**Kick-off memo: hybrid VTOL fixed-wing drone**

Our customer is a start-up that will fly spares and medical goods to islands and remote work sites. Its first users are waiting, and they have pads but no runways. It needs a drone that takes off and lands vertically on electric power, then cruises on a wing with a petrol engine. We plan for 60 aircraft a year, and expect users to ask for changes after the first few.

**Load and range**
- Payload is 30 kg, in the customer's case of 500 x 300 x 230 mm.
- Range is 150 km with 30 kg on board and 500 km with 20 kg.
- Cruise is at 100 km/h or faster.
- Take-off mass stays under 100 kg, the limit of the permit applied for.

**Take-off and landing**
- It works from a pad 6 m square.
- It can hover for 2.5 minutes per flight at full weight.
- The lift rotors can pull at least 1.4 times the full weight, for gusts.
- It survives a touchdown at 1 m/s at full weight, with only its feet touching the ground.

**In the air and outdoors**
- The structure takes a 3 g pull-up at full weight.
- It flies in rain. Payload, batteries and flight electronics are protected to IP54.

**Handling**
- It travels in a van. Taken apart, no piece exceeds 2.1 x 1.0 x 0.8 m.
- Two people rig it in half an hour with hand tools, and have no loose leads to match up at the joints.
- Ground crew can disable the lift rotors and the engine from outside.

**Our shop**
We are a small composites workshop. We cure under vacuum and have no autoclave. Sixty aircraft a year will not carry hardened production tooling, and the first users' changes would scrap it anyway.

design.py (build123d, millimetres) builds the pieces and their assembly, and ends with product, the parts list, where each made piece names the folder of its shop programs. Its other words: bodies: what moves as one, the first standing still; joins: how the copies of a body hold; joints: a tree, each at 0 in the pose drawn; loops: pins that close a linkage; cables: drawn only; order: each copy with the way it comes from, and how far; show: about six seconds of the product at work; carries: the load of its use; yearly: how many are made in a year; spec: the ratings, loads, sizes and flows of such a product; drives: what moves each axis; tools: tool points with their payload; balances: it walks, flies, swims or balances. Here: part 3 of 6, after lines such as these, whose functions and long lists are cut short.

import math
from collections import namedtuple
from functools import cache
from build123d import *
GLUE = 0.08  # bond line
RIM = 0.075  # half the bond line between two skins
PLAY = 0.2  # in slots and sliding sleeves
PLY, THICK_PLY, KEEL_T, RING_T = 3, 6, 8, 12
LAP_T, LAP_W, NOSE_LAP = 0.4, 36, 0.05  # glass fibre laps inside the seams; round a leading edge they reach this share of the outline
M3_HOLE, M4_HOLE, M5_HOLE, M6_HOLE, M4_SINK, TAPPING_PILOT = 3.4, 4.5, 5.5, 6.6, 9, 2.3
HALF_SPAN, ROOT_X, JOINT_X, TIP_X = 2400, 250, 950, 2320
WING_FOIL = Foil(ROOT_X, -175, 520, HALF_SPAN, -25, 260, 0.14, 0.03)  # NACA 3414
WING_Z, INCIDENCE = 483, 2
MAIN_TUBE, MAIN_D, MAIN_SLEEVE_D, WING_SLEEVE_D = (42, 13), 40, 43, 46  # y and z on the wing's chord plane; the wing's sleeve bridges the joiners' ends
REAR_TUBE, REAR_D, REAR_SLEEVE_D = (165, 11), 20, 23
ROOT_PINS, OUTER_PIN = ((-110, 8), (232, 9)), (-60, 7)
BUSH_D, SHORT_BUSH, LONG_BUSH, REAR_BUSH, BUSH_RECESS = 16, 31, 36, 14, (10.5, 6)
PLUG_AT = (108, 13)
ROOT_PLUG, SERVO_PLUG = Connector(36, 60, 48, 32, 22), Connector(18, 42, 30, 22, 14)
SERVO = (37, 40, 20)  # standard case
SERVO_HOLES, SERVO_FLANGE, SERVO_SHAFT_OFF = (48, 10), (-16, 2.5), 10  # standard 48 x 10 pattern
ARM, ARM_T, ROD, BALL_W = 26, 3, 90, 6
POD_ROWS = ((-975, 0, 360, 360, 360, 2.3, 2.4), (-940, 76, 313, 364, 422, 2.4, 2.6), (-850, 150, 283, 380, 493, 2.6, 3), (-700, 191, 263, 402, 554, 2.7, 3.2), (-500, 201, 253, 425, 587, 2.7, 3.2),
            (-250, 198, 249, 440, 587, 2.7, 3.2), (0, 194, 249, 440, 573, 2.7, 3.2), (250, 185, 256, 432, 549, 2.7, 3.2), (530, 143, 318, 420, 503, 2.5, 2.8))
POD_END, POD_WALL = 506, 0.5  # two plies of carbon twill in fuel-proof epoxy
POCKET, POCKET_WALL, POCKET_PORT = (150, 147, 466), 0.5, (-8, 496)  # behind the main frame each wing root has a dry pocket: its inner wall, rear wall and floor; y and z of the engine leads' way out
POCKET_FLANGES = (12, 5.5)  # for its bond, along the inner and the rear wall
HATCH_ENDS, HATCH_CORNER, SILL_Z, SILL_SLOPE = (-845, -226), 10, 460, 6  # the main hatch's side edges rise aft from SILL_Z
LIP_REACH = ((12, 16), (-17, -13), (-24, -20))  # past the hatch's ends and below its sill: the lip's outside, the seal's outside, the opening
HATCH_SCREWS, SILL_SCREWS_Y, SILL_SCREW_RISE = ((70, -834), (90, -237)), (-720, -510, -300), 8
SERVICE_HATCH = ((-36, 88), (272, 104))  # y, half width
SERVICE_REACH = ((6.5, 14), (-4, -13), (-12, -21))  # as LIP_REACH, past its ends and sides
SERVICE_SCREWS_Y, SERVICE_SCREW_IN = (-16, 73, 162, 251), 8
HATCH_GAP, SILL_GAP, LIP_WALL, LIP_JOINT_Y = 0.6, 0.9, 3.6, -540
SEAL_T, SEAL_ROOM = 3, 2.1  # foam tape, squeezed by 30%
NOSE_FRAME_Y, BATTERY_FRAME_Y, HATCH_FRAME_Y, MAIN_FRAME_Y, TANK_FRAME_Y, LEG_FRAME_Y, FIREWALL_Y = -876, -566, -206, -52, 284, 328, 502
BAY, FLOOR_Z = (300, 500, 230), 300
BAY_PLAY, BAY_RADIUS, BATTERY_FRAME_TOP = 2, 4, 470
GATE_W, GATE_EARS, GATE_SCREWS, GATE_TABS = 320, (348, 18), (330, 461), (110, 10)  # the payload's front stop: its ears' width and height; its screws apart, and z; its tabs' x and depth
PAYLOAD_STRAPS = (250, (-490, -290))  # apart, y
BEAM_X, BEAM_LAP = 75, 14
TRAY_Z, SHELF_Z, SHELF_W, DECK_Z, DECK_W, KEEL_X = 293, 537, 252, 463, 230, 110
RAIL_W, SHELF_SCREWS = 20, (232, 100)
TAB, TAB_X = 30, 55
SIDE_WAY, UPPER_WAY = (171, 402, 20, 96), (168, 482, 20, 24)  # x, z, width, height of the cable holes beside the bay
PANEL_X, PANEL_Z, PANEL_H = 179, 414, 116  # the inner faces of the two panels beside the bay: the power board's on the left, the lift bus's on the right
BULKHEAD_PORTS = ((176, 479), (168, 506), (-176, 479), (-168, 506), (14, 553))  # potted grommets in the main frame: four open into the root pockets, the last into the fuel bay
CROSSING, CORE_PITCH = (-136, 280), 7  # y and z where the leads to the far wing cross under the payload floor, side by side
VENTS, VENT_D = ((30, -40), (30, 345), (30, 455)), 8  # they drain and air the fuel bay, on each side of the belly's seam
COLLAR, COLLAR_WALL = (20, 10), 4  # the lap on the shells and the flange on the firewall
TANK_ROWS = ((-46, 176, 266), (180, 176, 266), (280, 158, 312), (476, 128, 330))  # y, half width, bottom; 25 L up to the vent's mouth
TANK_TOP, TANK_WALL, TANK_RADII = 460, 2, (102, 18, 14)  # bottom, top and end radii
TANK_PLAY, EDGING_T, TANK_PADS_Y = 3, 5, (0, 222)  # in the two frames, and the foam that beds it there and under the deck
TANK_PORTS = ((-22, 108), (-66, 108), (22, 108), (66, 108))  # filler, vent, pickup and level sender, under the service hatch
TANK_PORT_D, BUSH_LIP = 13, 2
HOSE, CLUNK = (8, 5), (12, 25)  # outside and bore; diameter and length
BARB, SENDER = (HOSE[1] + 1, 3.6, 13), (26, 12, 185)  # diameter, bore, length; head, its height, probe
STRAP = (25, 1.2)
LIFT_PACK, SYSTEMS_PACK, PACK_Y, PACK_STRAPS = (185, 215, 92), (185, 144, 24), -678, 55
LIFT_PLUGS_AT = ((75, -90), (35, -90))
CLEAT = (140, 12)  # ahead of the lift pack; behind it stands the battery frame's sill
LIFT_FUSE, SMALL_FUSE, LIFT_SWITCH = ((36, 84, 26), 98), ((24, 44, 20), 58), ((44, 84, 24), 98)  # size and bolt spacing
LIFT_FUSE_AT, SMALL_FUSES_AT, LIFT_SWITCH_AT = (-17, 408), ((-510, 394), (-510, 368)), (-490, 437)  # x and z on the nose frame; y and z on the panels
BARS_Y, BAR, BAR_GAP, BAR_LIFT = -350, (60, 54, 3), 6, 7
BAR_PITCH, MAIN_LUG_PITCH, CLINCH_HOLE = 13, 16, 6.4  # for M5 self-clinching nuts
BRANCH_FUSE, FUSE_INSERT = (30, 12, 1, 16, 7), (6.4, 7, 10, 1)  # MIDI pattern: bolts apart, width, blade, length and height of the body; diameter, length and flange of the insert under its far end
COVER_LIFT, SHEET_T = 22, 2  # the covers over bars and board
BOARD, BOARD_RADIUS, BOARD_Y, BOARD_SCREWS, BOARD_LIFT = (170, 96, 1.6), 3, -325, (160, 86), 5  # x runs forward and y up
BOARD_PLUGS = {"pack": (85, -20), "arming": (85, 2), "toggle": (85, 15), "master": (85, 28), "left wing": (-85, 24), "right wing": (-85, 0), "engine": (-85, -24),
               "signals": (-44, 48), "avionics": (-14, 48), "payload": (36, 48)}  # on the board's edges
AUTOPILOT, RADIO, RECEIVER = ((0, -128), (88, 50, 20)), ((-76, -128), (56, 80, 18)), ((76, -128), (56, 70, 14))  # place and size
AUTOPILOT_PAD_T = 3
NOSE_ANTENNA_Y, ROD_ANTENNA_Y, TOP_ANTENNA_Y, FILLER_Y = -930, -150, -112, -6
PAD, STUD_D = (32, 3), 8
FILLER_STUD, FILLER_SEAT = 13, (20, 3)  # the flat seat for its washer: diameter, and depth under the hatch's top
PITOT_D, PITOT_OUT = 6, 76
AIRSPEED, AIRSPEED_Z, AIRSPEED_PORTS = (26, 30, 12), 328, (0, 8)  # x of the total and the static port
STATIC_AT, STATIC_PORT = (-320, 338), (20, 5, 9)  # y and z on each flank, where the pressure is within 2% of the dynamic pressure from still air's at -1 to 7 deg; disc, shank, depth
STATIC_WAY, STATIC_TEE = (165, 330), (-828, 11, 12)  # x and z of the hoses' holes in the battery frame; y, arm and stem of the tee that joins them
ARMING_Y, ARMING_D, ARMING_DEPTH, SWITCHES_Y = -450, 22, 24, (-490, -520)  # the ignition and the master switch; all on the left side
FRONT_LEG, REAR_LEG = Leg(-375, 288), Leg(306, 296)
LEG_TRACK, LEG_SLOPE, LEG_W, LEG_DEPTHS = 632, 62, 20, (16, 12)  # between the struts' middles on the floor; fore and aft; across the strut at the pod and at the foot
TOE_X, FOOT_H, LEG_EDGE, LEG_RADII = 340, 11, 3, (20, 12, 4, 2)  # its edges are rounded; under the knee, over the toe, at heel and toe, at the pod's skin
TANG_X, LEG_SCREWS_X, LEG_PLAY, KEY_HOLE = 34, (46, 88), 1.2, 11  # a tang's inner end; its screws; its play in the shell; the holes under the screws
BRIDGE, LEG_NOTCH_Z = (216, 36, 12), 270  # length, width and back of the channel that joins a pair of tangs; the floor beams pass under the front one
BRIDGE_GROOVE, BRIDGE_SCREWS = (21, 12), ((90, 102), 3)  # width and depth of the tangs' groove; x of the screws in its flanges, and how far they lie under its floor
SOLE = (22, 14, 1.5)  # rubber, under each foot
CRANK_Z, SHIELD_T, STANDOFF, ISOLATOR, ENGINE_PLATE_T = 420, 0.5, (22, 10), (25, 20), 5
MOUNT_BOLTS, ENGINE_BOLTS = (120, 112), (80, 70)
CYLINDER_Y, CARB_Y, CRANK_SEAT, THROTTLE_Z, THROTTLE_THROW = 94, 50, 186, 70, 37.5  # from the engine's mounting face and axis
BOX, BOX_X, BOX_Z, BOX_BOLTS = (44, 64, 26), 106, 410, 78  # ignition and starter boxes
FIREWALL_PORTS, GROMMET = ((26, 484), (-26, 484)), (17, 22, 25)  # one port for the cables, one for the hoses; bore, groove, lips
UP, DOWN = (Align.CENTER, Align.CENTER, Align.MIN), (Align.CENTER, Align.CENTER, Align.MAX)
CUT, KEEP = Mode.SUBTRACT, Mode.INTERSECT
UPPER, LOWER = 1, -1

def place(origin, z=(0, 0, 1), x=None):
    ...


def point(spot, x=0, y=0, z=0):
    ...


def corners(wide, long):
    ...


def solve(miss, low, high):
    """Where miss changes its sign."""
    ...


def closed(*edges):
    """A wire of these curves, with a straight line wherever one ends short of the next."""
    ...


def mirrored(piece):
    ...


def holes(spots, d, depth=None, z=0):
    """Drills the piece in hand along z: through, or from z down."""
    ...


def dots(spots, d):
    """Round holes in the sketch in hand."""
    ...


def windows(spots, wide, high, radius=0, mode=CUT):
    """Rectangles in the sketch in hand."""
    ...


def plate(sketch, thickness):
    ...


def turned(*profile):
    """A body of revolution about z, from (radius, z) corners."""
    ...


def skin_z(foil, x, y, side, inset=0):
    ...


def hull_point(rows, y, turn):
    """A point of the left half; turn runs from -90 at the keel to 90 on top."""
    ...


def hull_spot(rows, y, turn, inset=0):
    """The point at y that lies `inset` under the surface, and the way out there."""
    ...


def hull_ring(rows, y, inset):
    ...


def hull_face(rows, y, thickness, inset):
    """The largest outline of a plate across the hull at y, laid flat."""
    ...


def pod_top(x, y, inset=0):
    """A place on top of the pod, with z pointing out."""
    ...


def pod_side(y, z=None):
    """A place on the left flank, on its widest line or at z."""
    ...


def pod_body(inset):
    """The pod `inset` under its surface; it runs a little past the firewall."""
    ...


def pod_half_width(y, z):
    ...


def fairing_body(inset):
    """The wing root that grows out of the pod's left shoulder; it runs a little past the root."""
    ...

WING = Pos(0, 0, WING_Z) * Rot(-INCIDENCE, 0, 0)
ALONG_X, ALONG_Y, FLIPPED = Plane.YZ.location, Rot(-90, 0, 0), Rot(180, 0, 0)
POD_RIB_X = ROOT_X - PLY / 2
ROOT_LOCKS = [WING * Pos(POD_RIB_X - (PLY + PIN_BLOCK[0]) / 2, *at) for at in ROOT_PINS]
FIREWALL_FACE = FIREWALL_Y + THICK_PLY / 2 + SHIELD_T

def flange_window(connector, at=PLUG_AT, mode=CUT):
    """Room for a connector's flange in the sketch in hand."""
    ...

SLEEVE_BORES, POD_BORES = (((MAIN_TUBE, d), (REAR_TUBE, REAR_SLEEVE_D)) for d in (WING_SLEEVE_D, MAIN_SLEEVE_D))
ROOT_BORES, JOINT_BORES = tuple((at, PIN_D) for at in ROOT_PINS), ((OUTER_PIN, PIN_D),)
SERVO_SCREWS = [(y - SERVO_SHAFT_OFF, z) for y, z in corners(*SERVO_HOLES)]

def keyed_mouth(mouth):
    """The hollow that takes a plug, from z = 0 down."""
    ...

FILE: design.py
# ---------------------------------------------------------------- pod

def plan(rows, grow=0):
    """A hatch's outline from above, from (y, half width) rows."""
    with BuildSketch() as outline:
        left = [Vector(half + grow, y + grow * ((y == rows[-1][0]) - (y == rows[0][0]))) for y, half in rows]
        sides = [Edge.make_spline(side) if len(side) > 2 else Edge.make_line(*side) for side in (left, [Vector(-p.X, p.Y) for p in reversed(left)])]
        add(Face(closed(*sides)))
        fillet(outline.vertices(), 14 + grow)
    return outline.sketch


def sill_z(y):
    return SILL_Z + (y - HATCH_ENDS[0]) * math.tan(math.radians(SILL_SLOPE))


def sill_half(y, rise=0):
    """The pod's half width at the main hatch's sill, or above it."""
    return hull_point(POD_ROWS, y, solve(lambda turn: hull_point(POD_ROWS, y, turn).Z - sill_z(y) - rise, 0, 90)).X


def service_half(y):
    (y0, half0), (y1, half1) = SERVICE_HATCH
    return half0 + (half1 - half0) * (y - y0) / (y1 - y0)


HATCH_Z = 395  # the service hatch and its lip are cut from above, down to here
PAD_SPOTS = [pod_top(0, y) for y in (NOSE_ANTENNA_Y, TOP_ANTENNA_Y, ROD_ANTENNA_Y, FILLER_Y)]
HATCH_SPOTS, SERVICE_SPOTS = ([pod_top(side * x, y) for side in (1, -1) for x, y in screws] for screws in (
    (HATCH_SCREWS[0], *((sill_half(y, SILL_SCREW_RISE), y) for y in SILL_SCREWS_Y), HATCH_SCREWS[1]), [(service_half(y) - SERVICE_SCREW_IN, y) for y in SERVICE_SCREWS_Y]))
LEGS = (FRONT_LEG, REAR_LEG)
SWITCH_HOLES = [(pod_side(ARMING_Y), ARMING_D + 0.2), *((pod_side(y), 6.2) for y in SWITCHES_Y)]


def pod_holes(left):
    """Holes in the left half, or those that the right half mirrors: (a place on the surface, z out; diameter)."""
    belly = [*((x, leg.y, KEY_HOLE) for leg in LEGS for x in LEG_SCREWS_X), *((x, y, VENT_D) for x, y in VENTS)]
    under = lambda x, y: hull_point(POD_ROWS, y, solve(lambda turn: hull_point(POD_ROWS, y, turn).X - x, -90, 0))
    return [*((lock * Pos(0, 0, skin_z(WING_FOIL, ROOT_X, y, UPPER) + 2 - z), BUSH_D + 1) for lock, (y, z) in zip(ROOT_LOCKS, ROOT_PINS)),
            *((Pos(under(x, y)) * FLIPPED, d) for x, y, d in belly),
            *((spot, STUD_D + 1) for spot in PAD_SPOTS[:3]),
            (place((0, POD_ROWS[0][0], POD_ROWS[0][2]), (0, -1, 0)), PITOT_D + 0.5),
            (pod_side(*STATIC_AT), STATIC_PORT[1] + 0.2),
            *(SWITCH_HOLES if left else [])]


def pierced(half, spots):
    with BuildPart() as part:
        add(half)
        for spot, d in spots:
            with Locations(spot):
                Cylinder(d / 2, 14, mode=CUT)
    return part.part


def pod_openings(grow=0):
    """For the two hatches and the legs' tangs. All are cut along x, the way that the shell leaves its mould, so that the service hatch lies in a shallow bevel."""
    (front, _), (rear, _) = SERVICE_HATCH
    stations = [front - grow + (rear - front + 2 * grow) * k / 6 for k in range(7)]
    with BuildPart() as part:
        with BuildSketch(Plane.YZ) as side:
            add(Face(closed(Edge.make_spline([(y, inside_z(service_half(y), y, UPPER) - grow) for y in stations]), Edge.make_line((rear + grow, 700), (front - grow, 700)))))
            fillet(side.vertices(), 3)
            windows([(leg.y, leg.top - LEG_DEPTHS[0] / 2) for leg in LEGS], *(size + LEG_PLAY + 2 * grow for size in (LEG_W, LEG_DEPTHS[0])), 2, Mode.ADD)
        extrude(amount=2 * ROOT_X, both=True)
    return [over_sill(grow, SILL_GAP + grow), *part.solids()]


@cache
def pod_half():
    """The left half with its wing root, before it is drilled."""
    rooms = [pod_body(POD_WALL), fairing_body(POD_WALL), *pod_openings()]
    with BuildPart() as part:
        add(pod_body(0))
        add(fairing_body(0))
        with Locations((RIM, POD_END, 0)):
            Box(ROOT_X - RIM, 1600, 800, align=(Align.MIN, Align.MAX, Align.MIN), mode=KEEP)
        for room in rooms:
            add(room, mode=CUT)
    return part.part


def make_left_pod_shell():
    return pierced(pod_half(), pod_holes(True))


def make_right_pod_shell():
    return mirrored(pierced(pod_half(), pod_holes(False)))


POCKET_GROMMET = Pos(POCKET[0] - POCKET_WALL, *POCKET_PORT) * ALONG_X


@cache
def root_pocket():
    """Bonded by its flanges to main frame, shell and pod rib, it shuts the wing's wiring off from the fuel bay. The main sleeve passes through it."""
    (wall, back, floor), front, end = POCKET, MAIN_FRAME_Y + THICK_PLY / 2 + GLUE, POD_RIB_X - PLY / 2 - GLUE

    def room(inward, aft, down, inset=0):
        return Pos(end - inset, front + inset, floor - down) * Box(end - inset - wall + inward, back + aft - front - inset, 200, align=(Align.MAX, Align.MIN, Align.MIN), mode=Mode.PRIVATE)

    with BuildPart() as fuel_bay:
        add(room(20, 20, 2 * POCKET_WALL, POCKET_WALL))
        add(pod_body(LIP_INSET + POCKET_WALL) + fairing_body(LIP_INSET + POCKET_WALL), mode=KEEP)
        add(room(POCKET_WALL, POCKET_WALL, 20), mode=CUT)
    with BuildPart() as part:
        add(room(*POCKET_FLANGES, POCKET_WALL))
        add(pod_body(LIP_INSET) + fairing_body(LIP_INSET), mode=KEEP)
        add(room(0, 0, 0), mode=CUT)
        add(fuel_bay.part, mode=CUT)
        with Locations(Pos(wall, *in_pod(MAIN_TUBE)) * ALONG_X):
            Cylinder(MAIN_SLEEVE_D / 2 + 2 * PLAY, 4 * POCKET_WALL, mode=CUT)
    return part.part


def make_left_root_pocket():
    return pierced(root_pocket(), [(POCKET_GROMMET, GROMMET[1])])


def make_right_root_pocket():
    return mirrored(root_pocket())


LIP_INSET, SEAL_SEAT = POD_WALL + GLUE, POD_WALL + GLUE + SEAL_ROOM


def over_sill(longer, lower, corner=HATCH_CORNER):
    """The room above the main hatch's sill, grown past its ends and downward."""
    front, rear = HATCH_ENDS[0] - longer, HATCH_ENDS[1] + longer
    with BuildPart() as part:
        with BuildSketch(Plane.YZ) as side:
            Polygon((front, sill_z(front) - lower), (rear, sill_z(rear) - lower), (rear, 700), (front, 700), align=None)
            fillet(side.vertices(), corner)
        extrude(amount=2 * ROOT_X, both=True)
    return part.part


def over_service_hatch(longer, wider):
    front, rear = SERVICE_HATCH[0][0] - longer, SERVICE_HATCH[1][0] + longer
    outline = plan([(y, service_half(y) + wider) for y in (front, rear)])
    with BuildPart() as part:
        extrude(Pos(0, 0, HATCH_Z) * outline, 300, dir=(0, 0, 1))
    return part.part


def layer(room, inset, wall, screws=(), opening=None):
    """What lies in `room` of the pod's top, or of a layer under it."""
    with BuildPart() as part:
        add(room)
        if opening:
            add(opening, mode=CUT)
        add(pod_body(inset), mode=KEEP)
        add(pod_body(inset + wall), mode=CUT)
        for spot in screws:
            with Locations(spot):
                Cylinder(M4_HOLE / 2, 16, mode=CUT)
    return part.part


def lip(outside, seal_room, opening, screws):
    """Bonded under the shell. The hatch is screwed down on its land; inside the screws it is rebated for the seal."""
    ring_body = layer(outside, LIP_INSET, LIP_WALL, screws, opening)
    with BuildPart() as rebate:
        add(seal_room)
        add(pod_body(SEAL_SEAT), mode=CUT)
    with BuildPart() as part:
        add(ring_body)
        add(rebate.part, mode=CUT)
    return part.part


def seal(over, reaches):
    """Stuck under the hatch, and as thick as it is before the lip squeezes it."""
    return layer(over(reaches[1][0] - PLAY, reaches[1][1] - PLAY), LIP_INSET, SEAL_T, opening=over(*reaches[2]))


@cache
def hatch_lip(end, screws):
    """The left half of the main hatch's lip, ahead of its joint (-1) or behind it (1)."""
    outside, seal_room, opening = (over_sill(*grown) for grown in LIP_REACH)
    with BuildPart() as quarter:
        add(outside)
        with Locations((GLUE / 2, LIP_JOINT_Y + end * (200 + GLUE / 2), 0)):
            Box(400, 400, 1600, align=(Align.MIN, Align.CENTER, Align.CENTER), mode=KEEP)
    return lip(quarter.part, seal_room, opening, [HATCH_SPOTS[k] for k in screws])


LIP_SCREWS = ((0, 1), (2, 3, 4), (5, 6), (7, 8, 9), range(10, 18))  # which of the hatches' screws each lip takes


MAIN_HATCH_HOLES = [(spot, M4_HOLE) for spot in HATCH_SPOTS]
SERVICE_HATCH_HOLES = [*((spot, M4_HOLE) for spot in SERVICE_SPOTS), (PAD_SPOTS[3], STUD_D + 1)]


def main_hatch_blank(longer=0, lower=0, corner=HATCH_CORNER):
    return layer(over_sill(longer - HATCH_GAP, lower, corner), 0, POD_WALL)


def make_main_hatch():
    return pierced(main_hatch_blank(), MAIN_HATCH_HOLES)


def make_left_front_hatch_lip():
    return hatch_lip(-1, LIP_SCREWS[0])


def make_left_rear_hatch_lip():
    return hatch_lip(1, LIP_SCREWS[1])


def make_right_front_hatch_lip():
    return mirrored(make_left_front_hatch_lip())


def make_right_rear_hatch_lip():
    return mirrored(make_left_rear_hatch_lip())


def make_main_hatch_seal():
    return seal(over_sill, LIP_REACH)


def service_hatch_blank(grow=0):
    return layer(over_service_hatch(grow - HATCH_GAP, grow - HATCH_GAP), 0, POD_WALL)


def make_service_hatch():
    return pierced(service_hatch_blank(), SERVICE_HATCH_HOLES)


def make_filler_seat():
    """Bonded under the service hatch: a flat face for the filler's washer."""
    with BuildPart() as part:
        Cylinder(FILLER_SEAT[0] / 2, FILLER_SEAT[1], align=DOWN)
        add(pod_body(LIP_INSET).moved(PAD_SPOTS[3].inverse()), mode=KEEP)
        holes([(0, 0)], STUD_D + 2 * PLAY)
    return part.part


def make_service_hatch_lip():
    return lip(*(over_service_hatch(*grown) for grown in SERVICE_REACH), SERVICE_SPOTS)


def make_service_hatch_seal():
    return seal(over_service_hatch, SERVICE_REACH)


def frame_face(y, thickness):
    return hull_face(POD_ROWS, y, thickness, LIP_INSET)


@cache
def inside_z(x, y, side=LOWER):
    """The belly or the spine from inside, a bond line off the shell."""
    turn = solve(lambda turn: hull_spot(POD_ROWS, y, turn, LIP_INSET)[0].X - x, 0, 90 * side) if x else 90 * side
    return hull_spot(POD_ROWS, y, turn, LIP_INSET)[0].Z


def seam_lap(front, back, side, wide=LAP_W, thick=LAP_T, sunk=0):
    """Laps the pod's two halves inside their seam."""
    def across_seam(y):
        face = [(x, y, inside_z(abs(x), y, side)) for x in (-wide / 2, 0, wide / 2)]
        return Wire.make_polygon([*((x, y, z + side * sunk) for x, y, z in face), *((x, y, z - side * thick) for x, y, z in reversed(face))])

    count = max(round((back - front) / 30), 3)
    with BuildPart() as part:
        add(Solid.make_loft([across_seam(front + (back - front) * k / count) for k in range(count + 1)]))
    return part.part


COLLAR_ENDS = (FIREWALL_Y - THICK_PLY / 2 - COLLAR[0], FIREWALL_Y - THICK_PLY / 2)


def make_belly_lap():
    return seam_lap(NOSE_FRAME_Y + THICK_PLY, COLLAR_ENDS[0] - 1, LOWER)


def make_spine_lap():
    return seam_lap(LEG_FRAME_Y + KEEL_T, COLLAR_ENDS[0] - 1, UPPER)


def lap_notch(y, thickness):
    """Room for the belly's lap in the frame in hand; the epoxy fills it."""
    top = max(inside_z(LAP_W / 2, y + step * thickness / 2) for step in (-1, 1)) + LAP_T + GLUE / 2
    windows([(0, top - 5)], LAP_W + 1, 10)


def tab_slots(z, high=0.75 * THICK_PLY):
    """The tabs lie on the slots' floors; epoxy fills the rest."""
    windows([(side * TAB_X, z + high / 2) for side in (-1, 1)], TAB + PLAY, high + PLAY)


def cable_ways(x, z, wide, high):
    windows([(x, z), (-x, z)], wide, high, 9)


KEEL_Z, KEEL_TAB = DECK_Z + PLY, (488, 24)


def keel_slots():
    windows([(side * KEEL_X, KEEL_TAB[0]) for side in (-1, 1)], KEEL_T + PLAY, KEEL_TAB[1] + PLAY)


RAIL_ENDS = (HATCH_FRAME_Y - RING_T / 2, MAIN_FRAME_Y + THICK_PLY / 2)
SHELF_Y, RAIL_Z = (RAIL_ENDS[0] + RING_T + RAIL_ENDS[1] - THICK_PLY) / 2, SHELF_Z + PLY + THICK_PLY / 2


def rail_slots(high=THICK_PLY):
    """The rails lie on the slots' floors."""
    windows([(side * SHELF_SCREWS[0] / 2, RAIL_Z + (high - THICK_PLY) / 2) for side in (-1, 1)], RAIL_W + PLAY, high + PLAY)


def bay_opening():
    high = PLY + BAY[2] + BAY_PLAY
    windows([(0, FLOOR_Z + high / 2)], BAY[0] + 2 * BAY_PLAY, high, BAY_RADIUS)


def bolt_pair(at, unit):
    """The two fixings of a fuse holder or of the lift switch."""
    return [(at[0] + end * unit[1] / 2, at[1]) for end in (-1, 1)]


def make_nose_frame():
    with BuildSketch() as outline:
        add(frame_face(NOSE_FRAME_Y, THICK_PLY))
        dots([(0, POD_ROWS[0][2])], PITOT_D + 2 * GLUE)
        dots(bolt_pair(LIFT_FUSE_AT, LIFT_FUSE), M4_HOLE)
        windows([(-66, 354), (66, 354)], 76, 56, 20)
        windows([(0, 446)], 90, 24, 11)
    return plate(outline, THICK_PLY)


GATE_Y, GATE_HOLES = BATTERY_FRAME_Y + (KEEL_T + THICK_PLY) / 2, [(side * GATE_SCREWS[0] / 2, GATE_SCREWS[1]) for side in (-1, 1)]


def make_battery_frame():
    """Open above, so that the payload passes it."""
    with BuildSketch() as outline:
        add(frame_face(BATTERY_FRAME_Y, KEEL_T))
        lap_notch(BATTERY_FRAME_Y, KEEL_T)
        windows([(0, BATTERY_FRAME_TOP + 100)], 500, 200)
        bay_opening()
        windows([(side * TAB_X, TRAY_Z + 10) for side in (-1, 1)], TAB + PLAY, 20 + PLAY)
        cable_ways(*SIDE_WAY)
        dots(GATE_HOLES, M4_HOLE)
        dots([(side * STATIC_WAY[0], STATIC_WAY[1]) for side in (-1, 1)], 6)
    return plate(outline, KEEL_T)


def make_payload_gate():
    """Drops in behind the battery frame once the load is in. The load presses it on the frame's posts and sill; the screws only keep it there."""
    foot, (wide, high), (tab_x, deep) = FLOOR_Z + PLY, GATE_EARS, GATE_TABS
    with BuildSketch() as outline:
        windows([(0, (foot + BATTERY_FRAME_TOP) / 2)], GATE_W, BATTERY_FRAME_TOP - foot, mode=Mode.ADD)
        windows([(0, BATTERY_FRAME_TOP - high / 2)], wide, high, 3, Mode.ADD)
        windows([(side * tab_x, foot) for side in (-1, 1)], TAB, 2 * deep, 3, Mode.ADD)
        windows([(0, BATTERY_FRAME_TOP - 34)], 90, 24, 11)
        dots(GATE_HOLES, M4_HOLE)
    return plate(outline, THICK_PLY)


def make_hatch_frame():
    with BuildSketch() as outline:
        add(frame_face(HATCH_FRAME_Y, RING_T))
        lap_notch(HATCH_FRAME_Y, RING_T)
        bay_opening()
        windows([(side * BEAM_X, FLOOR_Z) for side in (-1, 1)], KEEL_T + PLAY, 2 * BEAM_LAP)
        rail_slots(0.75 * RING_T)
        windows([(0, SHELF_Z + 20)], 130, 20, 9)
        cable_ways(*SIDE_WAY)
        cable_ways(*UPPER_WAY)
    return plate(outline, RING_T)

def make_main_frame():
    """The bulkhead between the electrics and the fuel bay; it reaches into both wing roots."""
    front, end = Plane.XZ.offset(THICK_PLY / 2 - MAIN_FRAME_Y), POD_RIB_X - PLY / 2 - GLUE
    root = front.to_local_coords(section(fairing_body(LIP_INSET), front, mode=Mode.PRIVATE).face())
    with BuildSketch() as outline:
        add(root)
        mirror(about=Plane.YZ)
        windows([(0, WING_Z)], 2 * end, 400, mode=KEEP)
        windows([(0, WING_Z)], 2 * KEEL_X, 400)
        add(frame_face(MAIN_FRAME_Y, THICK_PLY))
        lap_notch(MAIN_FRAME_Y, THICK_PLY)
        for z in (FLOOR_Z, DECK_Z):
            tab_slots(z)
        rail_slots()
        keel_slots()
        dots(BULKHEAD_PORTS, GROMMET[1])
    return plate(outline, THICK_PLY)


def tank_section(y, inset):
    k = sum(y > row[0] for row in TANK_ROWS[1:-1])
    share = (y - TANK_ROWS[k][0]) / (TANK_ROWS[k + 1][0] - TANK_ROWS[k][0])
    half, bottom = (a + share * (b - a) for a, b in zip(TANK_ROWS[k][1:], TANK_ROWS[k + 1][1:]))
    face = Face(Wire.make_polygon([(x * (half - inset), z) for x, z in ((-1, bottom + inset), (1, bottom + inset), (1, TANK_TOP - inset), (-1, TANK_TOP - inset))]))
    face = face.fillet_2d(TANK_RADII[0] - inset, [v for v in face.vertices() if v.Y < bottom + 10])
    return face.fillet_2d(TANK_RADII[1] - inset, [v for v in face.vertices() if v.Y > TANK_TOP - 10])


def hoop_sketch(y):
    """One of the two hoops that carry the tank and take the rear legs' bridge between them."""
    with BuildSketch() as outline:
        add(frame_face(y, KEEL_T))
        lap_notch(y, KEEL_T)
        add(tank_section(y - KEEL_T / 2, -TANK_PLAY), mode=CUT)
        windows([(0, 498)], 150, 36, 16)
        dots(bridge_screws(REAR_LEG.top), M4_HOLE)
    return outline


def make_tank_frame():
    hoop = hoop_sketch(TANK_FRAME_Y)
    with BuildSketch() as outline:
        add(hoop.sketch)
        windows([(side * TAB_X, DECK_Z) for side in (-1, 1)], TAB + PLAY, 2 * PLY + PLAY)
        keel_slots()
    return plate(outline, KEEL_T)


def make_leg_frame():
    return plate(hoop_sketch(LEG_FRAME_Y), KEEL_T)


def tank_edging(y):
    """Lines a hoop's bottom and sides; as thick as it is before the tank squeezes it."""
    with BuildSketch() as outline:
        add(tank_section(y - KEEL_T / 2, -TANK_PLAY))
        add(tank_section(y - KEEL_T / 2, EDGING_T - TANK_PLAY), mode=CUT)
        windows([(0, TANK_TOP)], 500, 2 * TANK_RADII[1])
    return plate(outline, KEEL_T)


MOUNT_HOLES = corners(*MOUNT_BOLTS)
BOX_HOLES = [(side * BOX_X, BOX_Z + end * BOX_BOLTS / 2) for side in (-1, 1) for end in (-1, 1)]


def firewall_sketch(y, thickness):
    with BuildSketch() as outline:
        add(frame_face(y, thickness))
        dots([(x, CRANK_Z + z) for x, z in MOUNT_HOLES], M6_HOLE)
        dots(BOX_HOLES, M4_HOLE)
        dots(FIREWALL_PORTS, GROMMET[1])
    return outline


def make_firewall():
    return plate(firewall_sketch(FIREWALL_Y, THICK_PLY), THICK_PLY)


def make_firewall_collar():
    """Hands the engine's thrust and weight from the firewall to the shells over a lap."""
    front, back = COLLAR_ENDS
    between_rings = lambda inset, *stations: Solid.make_loft([hull_ring(POD_ROWS, y, LIP_INSET + inset) for y in stations])
    with BuildPart() as part:
        add(between_rings(0, front, (front + back) / 2, back))
        add(between_rings(COLLAR_WALL, front - 1, back - COLLAR_WALL), mode=CUT)
        add(between_rings(COLLAR[1], back - 2 * COLLAR_WALL, back + 1), mode=CUT)
        with BuildSketch(Plane.XZ.offset(-back)):
            with Locations(*FIREWALL_PORTS):
                Circle(GROMMET[2] / 2 + 1)
        extrude(amount=2 * COLLAR_WALL, mode=CUT)
    return part.part


def make_heat_shield():
    return plate(firewall_sketch(FIREWALL_FACE, 2 * SHIELD_T), SHIELD_T)


def grommet(grip):
    bore, groove, lip = (size / 2 for size in GROMMET)
    with BuildPart() as part:
        add(turned((bore, -2), (groove, -2), (lip, -0.6), (lip, 0), (groove, 0), (groove, grip), (lip, grip), (lip, grip + 0.6), (groove, grip + 2), (bore, grip + 2)))
    return part.part


def tabs(y, thickness):
    """Two tabs of the tray in hand, into the frame at y."""
    windows([(side * TAB_X, y) for side in (-1, 1)], TAB, thickness, mode=Mode.ADD)


TRAY_ENDS = (NOSE_FRAME_Y + THICK_PLY / 2, BATTERY_FRAME_Y - KEEL_T / 2)
CLEAT_Y = PACK_Y - (LIFT_PACK[1] + CLEAT[1]) / 2 - 0.5


def make_battery_tray():
    (front, back), half, shoulder = TRAY_ENDS, LIFT_PACK[0] / 2, CLEAT_Y - CLEAT[1]
    side = [(half, back), (half, shoulder), (TAB / 2, front)]
    with BuildSketch() as outline:
        Polygon(*side[::-1], *[(-x, y) for x, y in side], align=None)
        tabs(BATTERY_FRAME_Y, KEEL_T)
        windows([(0, PACK_Y)], 70, 64, 14)
    return plate(outline, PLY)


def make_battery_cleat():
    with BuildSketch() as outline:
        RectangleRounded(*CLEAT, 2)
    return plate(outline, THICK_PLY)


def beam_face(x, front, back, top):
    """A beam that stands on the belly, with its outer face at x."""
    return Face(closed(Edge.make_spline([(y, inside_z(x, y)) for y in (front + (back - front) * k / 12 for k in range(13))]), Edge.make_line((back, top), (front, top))))


def strap_notches(stations, z):
    windows([(y, z) for y in stations], STRAP[0] + 2, 3.2)


def make_battery_beam():
    with BuildSketch() as outline:
        add(beam_face(TAB_X + THICK_PLY / 2, CLEAT_Y - 2 * CLEAT[1], TRAY_ENDS[1], TRAY_Z))
        strap_notches([PACK_Y + end * PACK_STRAPS for end in (-1, 1)], TRAY_Z)
    return plate(outline, THICK_PLY)


BAY_ENDS = (BATTERY_FRAME_Y + KEEL_T / 2, MAIN_FRAME_Y - THICK_PLY / 2)
ARMING_WAY_Z = 278  # under the floor
LEG_BOX, LEG_WEBS_Y = BRIDGE[1] + 2 * KEEL_T, [FRONT_LEG.y + end * (BRIDGE[1] + KEEL_T) / 2 for end in (-1, 1)]


def make_payload_floor():
    """Lies on the sills of the battery frame and the hatch frame; two ears close the box of the front legs."""
    front, (apart, stations) = TRAY_ENDS[1], PAYLOAD_STRAPS
    ear = [(pod_half_width(y, FLOOR_Z) - 2 * LIP_INSET, y) for y in (FRONT_LEG.y + end * LEG_BOX / 2 for end in (-1, 1))]
    with BuildSketch() as outline:
        windows([(0, (front + BAY_ENDS[1]) / 2)], BAY[0] + 2 * (BAY_PLAY - BAY_RADIUS), BAY_ENDS[1] - front, mode=Mode.ADD)
        Polygon(*ear, *[(-x, y) for x, y in reversed(ear)], align=None)
        tabs(MAIN_FRAME_Y, THICK_PLY)
        windows([(side * apart / 2, y) for side in (-1, 1) for y in stations], 5, STRAP[0] + 2, 1)
        windows([(side * GATE_TABS[0], GATE_Y + PLAY) for side in (-1, 1)], TAB + 2 * PLAY, THICK_PLY + 2 * PLAY)
    return plate(outline, PLY)


def make_floor_beam():
    with BuildSketch() as outline:
        add(beam_face(BEAM_X + KEEL_T / 2, *BAY_ENDS, FLOOR_Z))
        windows([(HATCH_FRAME_Y, FLOOR_Z - BEAM_LAP - 30)], RING_T + PLAY, 60)
        windows([(FRONT_LEG.y, LEG_NOTCH_Z + 30)], LEG_BOX + PLAY, 60)
        strap_notches(PAYLOAD_STRAPS[1], FLOOR_Z)
        dots([(ARMING_Y, ARMING_WAY_Z)], 8)
        windows([CROSSING], 6 * CORE_PITCH, 11, 5)
    return plate(outline, KEEL_T)


def make_avionics_shelf():
    """Hangs under two rails; it is unscrewed from the payload bay and leaves by the main hatch."""
    with BuildSketch() as outline:
        RectangleRounded(SHELF_W, RAIL_ENDS[1] - RAIL_ENDS[0] - RING_T - THICK_PLY - 2, 6)
        dots(corners(*SHELF_SCREWS), M4_HOLE)
    return plate(outline, PLY)


def make_shelf_rail():
    with BuildSketch() as outline:
        windows([(0, sum(RAIL_ENDS) / 2 - SHELF_Y)], RAIL_W, RAIL_ENDS[1] - RAIL_ENDS[0], mode=Mode.ADD)
        dots([(0, end * SHELF_SCREWS[1] / 2) for end in (-1, 1)], M4_HOLE)
    return plate(outline, THICK_PLY)


PANEL_ENDS = (BAY_ENDS[0], HATCH_FRAME_Y - RING_T / 2)


def panel_outline():
    windows([(sum(PANEL_ENDS) / 2, PANEL_Z)], PANEL_ENDS[1] - PANEL_ENDS[0], PANEL_H, mode=Mode.ADD)


def make_board_panel():
    """With a window for the switches and the arming socket."""
    front, back = min(SWITCHES_Y) - 20, ARMING_Y + 20
    with BuildSketch() as outline:
        panel_outline()
        windows([((front + back) / 2, PANEL_Z + 20)], back - front, 48, 8)
        dots([spot for at in SMALL_FUSES_AT for spot in bolt_pair(at, SMALL_FUSE)], M4_HOLE)
        windows([(BOARD_Y, PANEL_Z)], BOARD[0] - 40, BOARD[1] - 24, 12)
    return plate(outline, THICK_PLY)


def make_bar_panel():
    with BuildSketch() as outline:
        panel_outline()
        dots(bolt_pair(LIFT_SWITCH_AT, LIFT_SWITCH), M4_HOLE)
        windows([(LIFT_SWITCH_AT[0], PANEL_Z - 26)], 96, 36, 12)
        windows([(PANEL_ENDS[1] - 46, PANEL_Z)], 60, PANEL_H - 32, 12)
    return plate(outline, THICK_PLY)


DECK_ENDS = (MAIN_FRAME_Y + THICK_PLY / 2, TANK_FRAME_Y - KEEL_T / 2)


def make_power_deck():
    """The tank is strapped up against it."""
    with BuildSketch() as outline:
        windows([(0, sum(DECK_ENDS) / 2)], DECK_W, DECK_ENDS[1] - DECK_ENDS[0], mode=Mode.ADD)
        tabs(MAIN_FRAME_Y, THICK_PLY)
        tabs(TANK_FRAME_Y, KEEL_T)
        windows([(0, TANK_PORTS[0][1])], 180, 64, 16)
    return plate(outline, PLY)


def in_pod(at):
    """y and z in the pod of a place on the wing's chord plane."""
    spot = point(WING, 0, *at)
    return spot.Y, spot.Z


STRAPS_Y = (MAIN_TUBE[0], REAR_TUBE[0])


def make_keel():
    """Hangs the pod on the two joiner sleeves."""
    y0, y1 = DECK_ENDS
    with BuildSketch() as outline:
        Polygon((y0, KEEL_Z), (y1, KEEL_Z), (y1, 508), (90, 532), (y0, 532), align=None)
        for y, thickness in ((MAIN_FRAME_Y, THICK_PLY), (TANK_FRAME_Y, KEEL_T)):
            windows([(y, KEEL_TAB[0])], thickness, KEEL_TAB[1], mode=Mode.ADD)
        for at, d in POD_BORES:
            dots([in_pod(at)], d + 2 * GLUE)
        strap_notches(STRAPS_Y, KEEL_Z)
        windows([(PLUG_AT[0], 500)], 62, 40, 14)
        windows([(-14, 501)], 48, 38, 10)
    return plate(outline, KEEL_T)


def make_pod_rib():
    """Closes the mouth of a wing root."""
    mouth = Plane(WING * Pos(ROOT_X, 0, 0) * ALONG_X)
    face = mouth.to_local_coords(section(fairing_body(LIP_INSET), mouth, mode=Mode.PRIVATE).face())
    with BuildSketch() as outline:
        add(face)
        for at, d in POD_BORES + ROOT_BORES:
            dots([at], d + 2 * GLUE)
        flange_window(ROOT_PLUG)
    return plate(outline, PLY)


def tank_body(inset):
    stations = TANK_ROWS[0][0] + inset, *(row[0] for row in TANK_ROWS[1:-1]), TANK_ROWS[-1][0] - inset
    body = Solid.make_loft([(Plane.XZ.offset(-y) * tank_section(y, inset)).outer_wire() for y in stations], ruled=True)
    ends = body.faces().sort_by(Axis.Y)
    return body.fillet(TANK_RADII[2] - inset, [*ends[0].edges(), *ends[-1].edges()])


def make_tank():
    with BuildPart() as part:
        add(tank_body(0))
        add(tank_body(TANK_WALL), mode=CUT)
        holes(TANK_PORTS, TANK_PORT_D, 10, TANK_TOP + 1)
    return part.part


def make_tank_pad():
    with BuildSketch() as outline:
        RectangleRounded(200, 60, 6)
    return plate(outline, DECK_Z - TANK_TOP)


def make_autopilot_pad():
    with BuildSketch() as outline:
        RectangleRounded(AUTOPILOT[1][0] - 4, AUTOPILOT[1][1] - 4, 4)
    return plate(outline, AUTOPILOT_PAD_T)


def make_tank_bush():
    """Snaps into a port; the fitting's shank squeezes it by an eighth."""
    r, under = TANK_PORT_D / 2, -BUSH_LIP - TANK_WALL
    with BuildPart() as part:
        add(turned((3.65, 0), (r + 2.5, 0), (r + 2.5, -BUSH_LIP), (r, -BUSH_LIP), (r, under), (r + 1, under), (r, under - 2), (3.65, under - 2)))
    return part.part


UNDER_BUSH = -BUSH_LIP - TANK_WALL - 2
BUSH_SHANK = ((4.5, UNDER_BUSH), (4, UNDER_BUSH), (4, 0))  # squeezes a tank bush, and locks under it


def barb(root, way):
    """Corners of a barb for the 5 x 8 fuel hose, from its root out along z."""
    (d, bore, length), shank = BARB, HOSE[1] / 2
    return [(r, root + way * z) for r, z in ((shank, 0), (shank, length - 5), (d / 2, length - 5), (shank - 0.2, length), (bore / 2, length))]


def make_tank_fitting():
    with BuildPart() as part:
        add(turned(*barb(UNDER_BUSH - 3, -1)[::-1], *BUSH_SHANK, (7, 0), (7, 3), *barb(3, 1)))
    return part.part


def make_tank_vent():
    """Its mouth lies just under the bush, so that the tank fills to its top."""
    mouth = UNDER_BUSH - 1
    with BuildPart() as part:
        add(turned((BARB[1] / 2, mouth), (3.5, mouth), *BUSH_SHANK, (7, 0), (7, 3), *barb(3, 1)))
    return part.part


def make_fuel_sender():
    head, high, probe = SENDER
    with BuildPart() as part:
        add(turned((0, -probe), (3, -probe), (3.5, 1 - probe), (3.5, UNDER_BUSH - 3), *BUSH_SHANK, (head / 2, 0), (head / 2, high - 1), (head / 2 - 1, high), (0, high)))
    return part.part


def make_clunk_line():
    """Hangs from the pickup's fitting, and is drawn out through its port; its weighted filter lies on the lowest part of the floor."""
    y, clunk_y, clunk_z = TANK_PORTS[2][1], TANK_ROWS[1][0] - CLUNK[1] - 4, TANK_ROWS[1][2] + TANK_WALL + CLUNK[0] / 2 + 0.02
    top, knee = TANK_TOP + BUSH_LIP + UNDER_BUSH - 3.1, clunk_z + clunk_y - y
    with BuildPart() as part:
        with BuildLine(Plane.YZ) as path:
            Line((y, top), (y, knee))
            TangentArc((y, knee), (clunk_y, clunk_z), tangent=(0, -1))
        with BuildSketch(Plane((0, y, top))):
            Circle(HOSE[0] / 2)
            Circle(HOSE[1] / 2, mode=CUT)
        sweep(path=path.line)
        with BuildSketch(Plane.XZ.offset(-clunk_y)):
            with Locations((0, clunk_z)):
                Circle(CLUNK[0] / 2)
                Circle(HOSE[1] / 2, mode=CUT)
        extrude(amount=-CLUNK[1])
    return part.part


def strap(corner_points):
    """Webbing drawn tight round these corners."""
    with BuildPart() as part:
        with BuildSketch(Plane.XZ) as inside:
            add(corner_points)
            offset(amount=STRAP[1])
            add(corner_points, mode=CUT)
        extrude(inside.sketch, STRAP[0] / 2, both=True)
    return part.part


def make_tank_strap():
    shoulder = TANK_ROWS[0][1] - TANK_RADII[1] + 2
    with BuildSketch() as bundle:
        add(tank_section(0, -0.02))
        Polygon((-shoulder, TANK_TOP - 5), (shoulder, TANK_TOP - 5), (shoulder, TANK_TOP + 0.02), (DECK_W / 2, KEEL_Z + 0.02), (-DECK_W / 2, KEEL_Z + 0.02), (-shoulder, TANK_TOP + 0.02), align=None)
    return strap(bundle.sketch)


def make_battery_strap():
    high = LIFT_PACK[2] + SYSTEMS_PACK[2] + PLY
    with BuildSketch() as bundle:
        windows([(0, high / 2 - PLY)], LIFT_PACK[0], high, mode=Mode.ADD)
    return strap(bundle.sketch)


def make_payload_strap():
    """Drawn tight on the empty floor."""
    with BuildSketch() as bundle:
        windows([(0, PLY / 2)], PAYLOAD_STRAPS[0] - 4.8, PLY, mode=Mode.ADD)
    return strap(bundle.sketch)


def case(size, radius=4):
    with BuildPart() as part:
        with BuildSketch():
            RectangleRounded(*size[:2], radius)
        extrude(amount=size[2])
        chamfer(part.edges().group_by(Axis.Z)[-1], 1)
    return part.part


LIFT_SOCKETS = [Pos(x, y, LIFT_PACK[2]) for x, y in LIFT_PLUGS_AT]  # plus, minus
SYSTEMS_SOCKET = Pos(SYSTEMS_PACK[0] / 2, 0, SYSTEMS_PACK[2] / 2) * ALONG_X


def battery(size, sockets, plugs):
    body, hollows = case(size), [spot * keyed_mouth(mouth) for spot, (_, mouth, _) in zip(sockets, plugs)]
    with BuildPart() as part:
        add(body)
        add(hollows, mode=CUT)
    return part.part


def socketed_case(size, sockets):
    """A box with plain sockets (x, width) sunk into its aft and front faces."""
    body = case(size)
    with BuildPart() as part:
        add(body)
        for x, wide in sockets:
            with Locations(*[(x, end * size[1] / 2, size[2] / 2) for end in (-1, 1)]):
                Box(wide, 3, 5.5, mode=CUT)
    return part.part


# The plus bar's holes; the minus bar is the same piece turned over. x runs aft.
BAR_Y, LUG_REACH = (BAR[1] + BAR_GAP) / 2, 11
LUG_HOLES = [(BAR[0] / 2 - LUG_REACH + 1, k * BAR_PITCH) for k in (-1.5, -0.5, 0.5, 1.5)]
MAIN_LUG_HOLES = [(LUG_REACH - 1 - BAR[0] / 2 + k * MAIN_LUG_PITCH, -BAR_PITCH) for k in (0, 1)]
BAR_FIXINGS = [(x, BAR_PITCH) for x, _ in MAIN_LUG_HOLES]
FUSE_POSTS = [(x + BRANCH_FUSE[0], BAR_Y + y) for x, y in LUG_HOLES]  # a fuse bridges from each of the plus bar's holes to the post that holds its lug
BAR_POSTS, BAR_MIDDLE = [(-BAR[0] / 2 - 10, 0), (BAR[0] / 2 + 10 + BRANCH_FUSE[0], 0)], BRANCH_FUSE[0] / 2
BAR_CASE = (BAR[0] + 54 + BRANCH_FUSE[0], 2 * (BAR_Y + BAR[1] / 2 + 3))


def on_both_bars(spots):
    return [(x, pole * (BAR_Y + y)) for pole in (1, -1) for x, y in spots]


def make_bus_bar():
    with BuildSketch() as outline:
        RectangleRounded(*BAR[:2], 3)
        dots(LUG_HOLES + MAIN_LUG_HOLES, CLINCH_HOLE)
        dots(BAR_FIXINGS, M3_HOLE)
    return plate(outline, BAR[2])


def make_bar_holder():
    """Carries the bars, with a wall between the poles and one on each side; no plastic lies in a lug's joint."""
    (long, wide), post = BAR_CASE, BAR_LIFT + BAR[2] - FUSE_INSERT[3]
    with BuildPart() as part:
        with Locations((BAR_MIDDLE, 0)):
            Box(long, wide, 1.6, align=UP)
            Box(BAR_POSTS[1][0] - BAR_POSTS[0][0], 2, COVER_LIFT, align=UP)
        with Locations(*[(BAR_MIDDLE, side * (wide - 1.6) / 2) for side in (-1, 1)]):
            Box(long, 1.6, COVER_LIFT, align=UP)
        with Locations((FUSE_POSTS[0][0], BAR_Y)):
            Box(2 * FUSE_INSERT[0] + 1, BAR[1], post, align=UP)
        holes(FUSE_POSTS, FUSE_INSERT[0], post - 1.6, post)
        with Locations(*BAR_POSTS):
            Cylinder(4, COVER_LIFT, align=UP)
        with Locations(*on_both_bars(BAR_FIXINGS)):
            Cylinder(4.5, BAR_LIFT, align=UP)
        with Locations(*on_both_bars([(x, 0) for x in (9, BAR[0] / 2 - 2)])):
            Box(2, BAR[1], BAR_LIFT, align=UP)
        holes(on_both_bars(BAR_FIXINGS), 4, BAR_LIFT, BAR_LIFT)
        holes(BAR_POSTS, 4, 9, COVER_LIFT)
    return part.part


def cover(size, screws):
    with BuildSketch() as outline:
        RectangleRounded(*size, 4)
        dots(screws, M3_HOLE)
    return plate(outline, SHEET_T)


def make_bar_cover():
    return cover(BAR_CASE, [(x - BAR_MIDDLE, y) for x, y in BAR_POSTS])


def make_branch_fuse():
    apart, wide, blade, long, high = BRANCH_FUSE
    with BuildPart() as part:
        with BuildSketch():
            windows([(apart / 2, 0)], apart + 11, wide, 2, Mode.ADD)
            dots([(0, 0), (apart, 0)], 5.3)
        extrude(amount=blade)
        with Locations((apart / 2, 0)):
            Box(long, wide, high, align=UP)
    return part.part


def make_fuse_insert():
    d, length, flange, thick = FUSE_INSERT
    with BuildPart() as part:
        add(turned((2.5, 0), (flange / 2, 0), (flange / 2, -thick), (d / 2, -thick), (d / 2, -length), (2.5, -length)))
    return part.part


def crimp_lug(size, bolts):
    """A straight lug with its bolts at these x; the barrel lies toward +x."""
    wide, thick, d, length = size
    with BuildPart() as part:
        with BuildSketch():
            with Locations((min(bolts) - 6, 0)):
                Rectangle(LUG_REACH + 6 - min(bolts) + 2, wide, align=(Align.MIN, Align.CENTER))
            dots([(x, 0) for x in bolts], 5.3)
        extrude(amount=thick)
        with BuildSketch(Plane((LUG_REACH, 0, thick / 2), z_dir=(1, 0, 0))):
            Circle(d / 2)
        extrude(amount=length)
    return part.part


BOARD_HOLES = corners(*BOARD_SCREWS)
BOARD_PEGS = [(BOARD_PLUGS[name][0] + 4.6, BOARD_PLUGS[name][1] + end * apart / 2) for name, apart in (("left wing", 4.7), ("right wing", 4.7), ("engine", 7.7)) for end in (-1, 1)]  # of the Micro-Fit 3.0 headers


def make_power_board():
    with BuildPart() as part:
        with BuildSketch():
            RectangleRounded(*BOARD[:2], BOARD_RADIUS)
            dots(BOARD_HOLES, 3.2)
            dots(BOARD_PEGS, 3)
        extrude(amount=BOARD[2])
    return part.part


BOARD_CASE = (BOARD[0], BOARD[1] + 18)
BOARD_POSTS = corners(BOARD[0] - 26, BOARD[1] + 10)


def make_board_tray():
    with BuildPart() as part:
        with BuildSketch():
            RectangleRounded(*BOARD_CASE, 4)
            windows([(-38, 0), (38, 0)], 62, 64, 10)
        extrude(amount=1.6)
        with Locations(*BOARD_HOLES):
            Cylinder(3.8, BOARD_LIFT, align=UP)
        with Locations(*BOARD_POSTS):
            Cylinder(4, COVER_LIFT, align=UP)
        holes(BOARD_HOLES, 4, BOARD_LIFT, BOARD_LIFT)
        holes(BOARD_POSTS, 4, 7, COVER_LIFT)
    return part.part


def make_board_cover():
    return cover(BOARD_CASE, BOARD_POSTS)


def antenna_pad(spot):
    """A flat seat on the pod's ridge."""
    with BuildPart() as part:
        with Locations((0, 0, PAD[1])):
            Cylinder(PAD[0] / 2, 12, align=DOWN)
        chamfer(part.edges().group_by(Axis.Z)[-1], 1.5)
        add(pod_body(-GLUE).moved(spot.inverse()), mode=CUT)
        holes([(0, 0)], STUD_D + 0.2)
    return part.part


def make_nose_pad():
    return antenna_pad(PAD_SPOTS[0])


def make_deck_pad():
    return antenna_pad(PAD_SPOTS[1])


def on_stud(*profile):
    with BuildPart() as part:
        add(turned((0, -11), (STUD_D / 2, -11), (STUD_D / 2, 0), *profile))
    return part.part


def make_helical_antenna():
    return on_stud((13.5, 0), (13.5, 46), (12, 51), (8, 54), (0, 54))


def make_rod_antenna():
    return on_stud((6.5, 0), (6.5, 30), (7.5, 34), (7.5, 90), (5, 130), (4, 205), (2, 208), (0, 208))


def make_filler_cap():
    """Its threaded stud ends in a barb for the hose."""
    (_, bore, _), r = BARB, STUD_D / 2
    with BuildPart() as part:
        add(turned(*barb(-FILLER_STUD, -1)[::-1], (r, -FILLER_STUD), (r, 0), (12, 0), (12, 4), (14.5, 5), (14.5, 17), (12, 20), (0, 20), (0, 10), (bore / 2, 10)))
    return part.part


PITOT_LENGTH = NOSE_FRAME_Y + 30 - POD_ROWS[0][0] + PITOT_OUT


def make_pitot_tube():
    """It takes the total pressure only: this close to the nose the static pressure is far from still air's."""
    r = PITOT_D / 2
    with BuildPart() as part:
        add(turned((1, 0), (1.4, 0), (2.2, 5), (2.2, 40), (r, 44), (r, PITOT_LENGTH - 8), (1.5, PITOT_LENGTH - 8), (1.5, PITOT_LENGTH), (1, PITOT_LENGTH)))
    return part.part


def make_static_port():
    disc, shank, depth = STATIC_PORT
    with BuildPart() as part:
        add(turned((0.5, 0.6), (shank / 2, 0.6), (disc / 2, 0.3), (disc / 2, GLUE / 2), (shank / 2, GLUE / 2), (shank / 2, -3), (1.5, -3), (1.5, -depth), (0.5, -depth)))
    return part.part


def make_static_tee():
    """It joins the two flanks' hoses, so that sideslip cancels."""
    _, arm, stem = STATIC_TEE
    with BuildPart() as part:
        Box(8, 8, 6, align=UP)
        Cylinder(1.5, stem, align=UP)
        with Locations((0, 0, 3)):
            Cylinder(1.5, 2 * arm, rotation=(0, 90, 0))
            Cylinder(0.8, 2 * arm, rotation=(0, 90, 0), mode=CUT)
            Cylinder(0.8, stem, align=UP, mode=CUT)
    return part.part


def make_airspeed_sensor():
    body = case(AIRSPEED)
    with BuildPart() as part:
        add(body)
        with Locations(*[(x, 0, AIRSPEED[2]) for x in AIRSPEED_PORTS]):
            Cylinder(1.5, 5, align=UP)
    return part.part


def strut_x(leg, z, side):
    """The strut's outer (1) or inner (-1) face at z."""
    (root, foot), slope = LEG_DEPTHS, math.radians(LEG_SLOPE)
    return LEG_TRACK / 2 - z / math.tan(slope) + side * (foot + (root - foot) * z / leg.top) / 2 / math.sin(slope)


def strut_sketch(leg):
    skin_x = lambda z: max(pod_half_width(leg.y + end * LEG_W / 2, z) for end in (-1, 1)) + LEG_PLAY
    tip, under = solve(lambda z: skin_x(z) - strut_x(leg, z, 1), leg.top, leg.top + 40), leg.top - LEG_DEPTHS[0]
    knee, heel, instep = ((strut_x(leg, z, side), z) for z, side in ((under, -1), (SOLE[2], -1), (FOOT_H, 1)))
    toe, tang, nook = [(TOE_X, z) for z in (SOLE[2], FOOT_H)], [(TANG_X, z) for z in (leg.top, under)], (skin_x(leg.top), leg.top)
    with BuildSketch() as outline:
        Polygon(knee, heel, *toe, instep, (skin_x(tip), tip), nook, *tang, align=None)
        for spots, radius in zip(([knee], [instep], [heel, *toe, *tang, (skin_x(tip), tip)], [nook]), LEG_RADII):
            fillet([v for v in outline.vertices() if any(math.dist((v.X, v.Y), spot) < 0.01 for spot in spots)], radius)
    return outline


def strut(leg):
    """A straight strut that runs up to the pod's skin, with a short foot; its tang slides in through a slot."""
    blank = plate(strut_sketch(leg), LEG_W)
    with BuildPart() as part:
        add(blank)
        fillet(part.edges().filter_by(Axis.Z, reverse=True), LEG_EDGE)
        with Locations(*[(x, leg.top) for x in LEG_SCREWS_X]):
            Cylinder(M6_HOLE / 2, 4 * LEG_DEPTHS[0], rotation=(90, 0, 0), mode=CUT)
    return part.part


def make_front_leg():
    return strut(FRONT_LEG)


def make_rear_leg():
    return strut(REAR_LEG)


def make_sole():
    with BuildSketch() as outline:
        RectangleRounded(*SOLE[:2], 3)
    return plate(outline, SOLE[2])


BRIDGE_HOLES = [(side * x, 0) for side in (1, -1) for x in LEG_SCREWS_X]


def bridge_screws(floor):
    """x and z of the screws in one flange of a bridge, from the height of its groove's floor."""
    stations, drop = BRIDGE_SCREWS
    return [(side * x, floor - drop) for side in (1, -1) for x in stations]


def bridge_sketch():
    with BuildSketch() as outline:
        RectangleRounded(BRIDGE[0], BRIDGE[1] - GLUE, 4)
    return outline


def make_leg_bridge():
    """Bonded and screwed between two webs or frames; the tangs of a pair of legs are screwed up into its groove, so that their moments cancel in it."""
    (long, wide, back), (groove, deep), outline = BRIDGE, BRIDGE_GROOVE, bridge_sketch()
    with BuildPart() as part:
        extrude(Pos(0, 0, -deep) * outline.sketch, deep + back)
        Box(long, groove, deep, align=DOWN, mode=CUT)
        holes(BRIDGE_HOLES, 6)
        with Locations(*[(x, 0, z) for x, z in bridge_screws(0)]):
            Cylinder(2, wide, rotation=(90, 0, 0), mode=CUT)
    return part.part


def leg_web(y):
    """Under the payload floor, slotted over its two beams; it hands the front legs' load to them and to the shell."""
    with BuildSketch() as outline:
        add(frame_face(y, KEEL_T))
        lap_notch(y, KEEL_T)
        windows([(0, FLOOR_Z + 200)], 500, 400)
        windows([(side * BEAM_X, LEG_NOTCH_Z - 30) for side in (-1, 1)], KEEL_T + PLAY, 60)
        dots(bridge_screws(FRONT_LEG.top), M4_HOLE)
    return plate(outline, KEEL_T)


def make_fore_leg_web():
    return leg_web(LEG_WEBS_Y[0])


def make_aft_leg_web():
    return leg_web(LEG_WEBS_Y[1])


# ---------------------------------------------------------------- engine

ENGINE_HOLES = corners(*ENGINE_BOLTS)
THROTTLE_SERVO_HOLES = [(ROD - y, THROTTLE_Z + z) for y, z in SERVO_SCREWS]


def make_engine_plate():
    wide, high = (size + 26 for size in MOUNT_BOLTS)
    servo = (ROD + SERVO_SHAFT_OFF, THROTTLE_Z)
    with BuildSketch() as outline:
        RectangleRounded(wide, high, 13)
        windows([(servo[0] - 8, servo[1])], 84, 36, 8, Mode.ADD)
        windows([servo], SERVO[1] + 0.6, SERVO[2] + 0.6, 1)
        dots(MOUNT_HOLES + ENGINE_HOLES, M6_HOLE)
        dots([(0, 0)], 64)
        windows([(-58, 0), (58, 0)], 16, 50, 7)
        windows([(0, -50), (0, 50)], 60, 22, 7)
        dots(THROTTLE_SERVO_HOLES, 3)
    return plate(outline, ENGINE_PLATE_T)


def standoff_profile(bore):
    r, length = STANDOFF[0] / 2, STANDOFF[1]
    return (bore / 2, 0), (r - 0.5, 0), (r, 0.5), (r, length - 0.5), (r - 0.5, length), (bore / 2, length)


def make_engine_standoff():
    """Tapped M6: it locks its screw to the firewall as a stud, so that an isolator is changed from outside."""
    with BuildPart() as part:
        add(turned(*standoff_profile(6)))
    return part.part


ISOLATOR_THREAD = 9
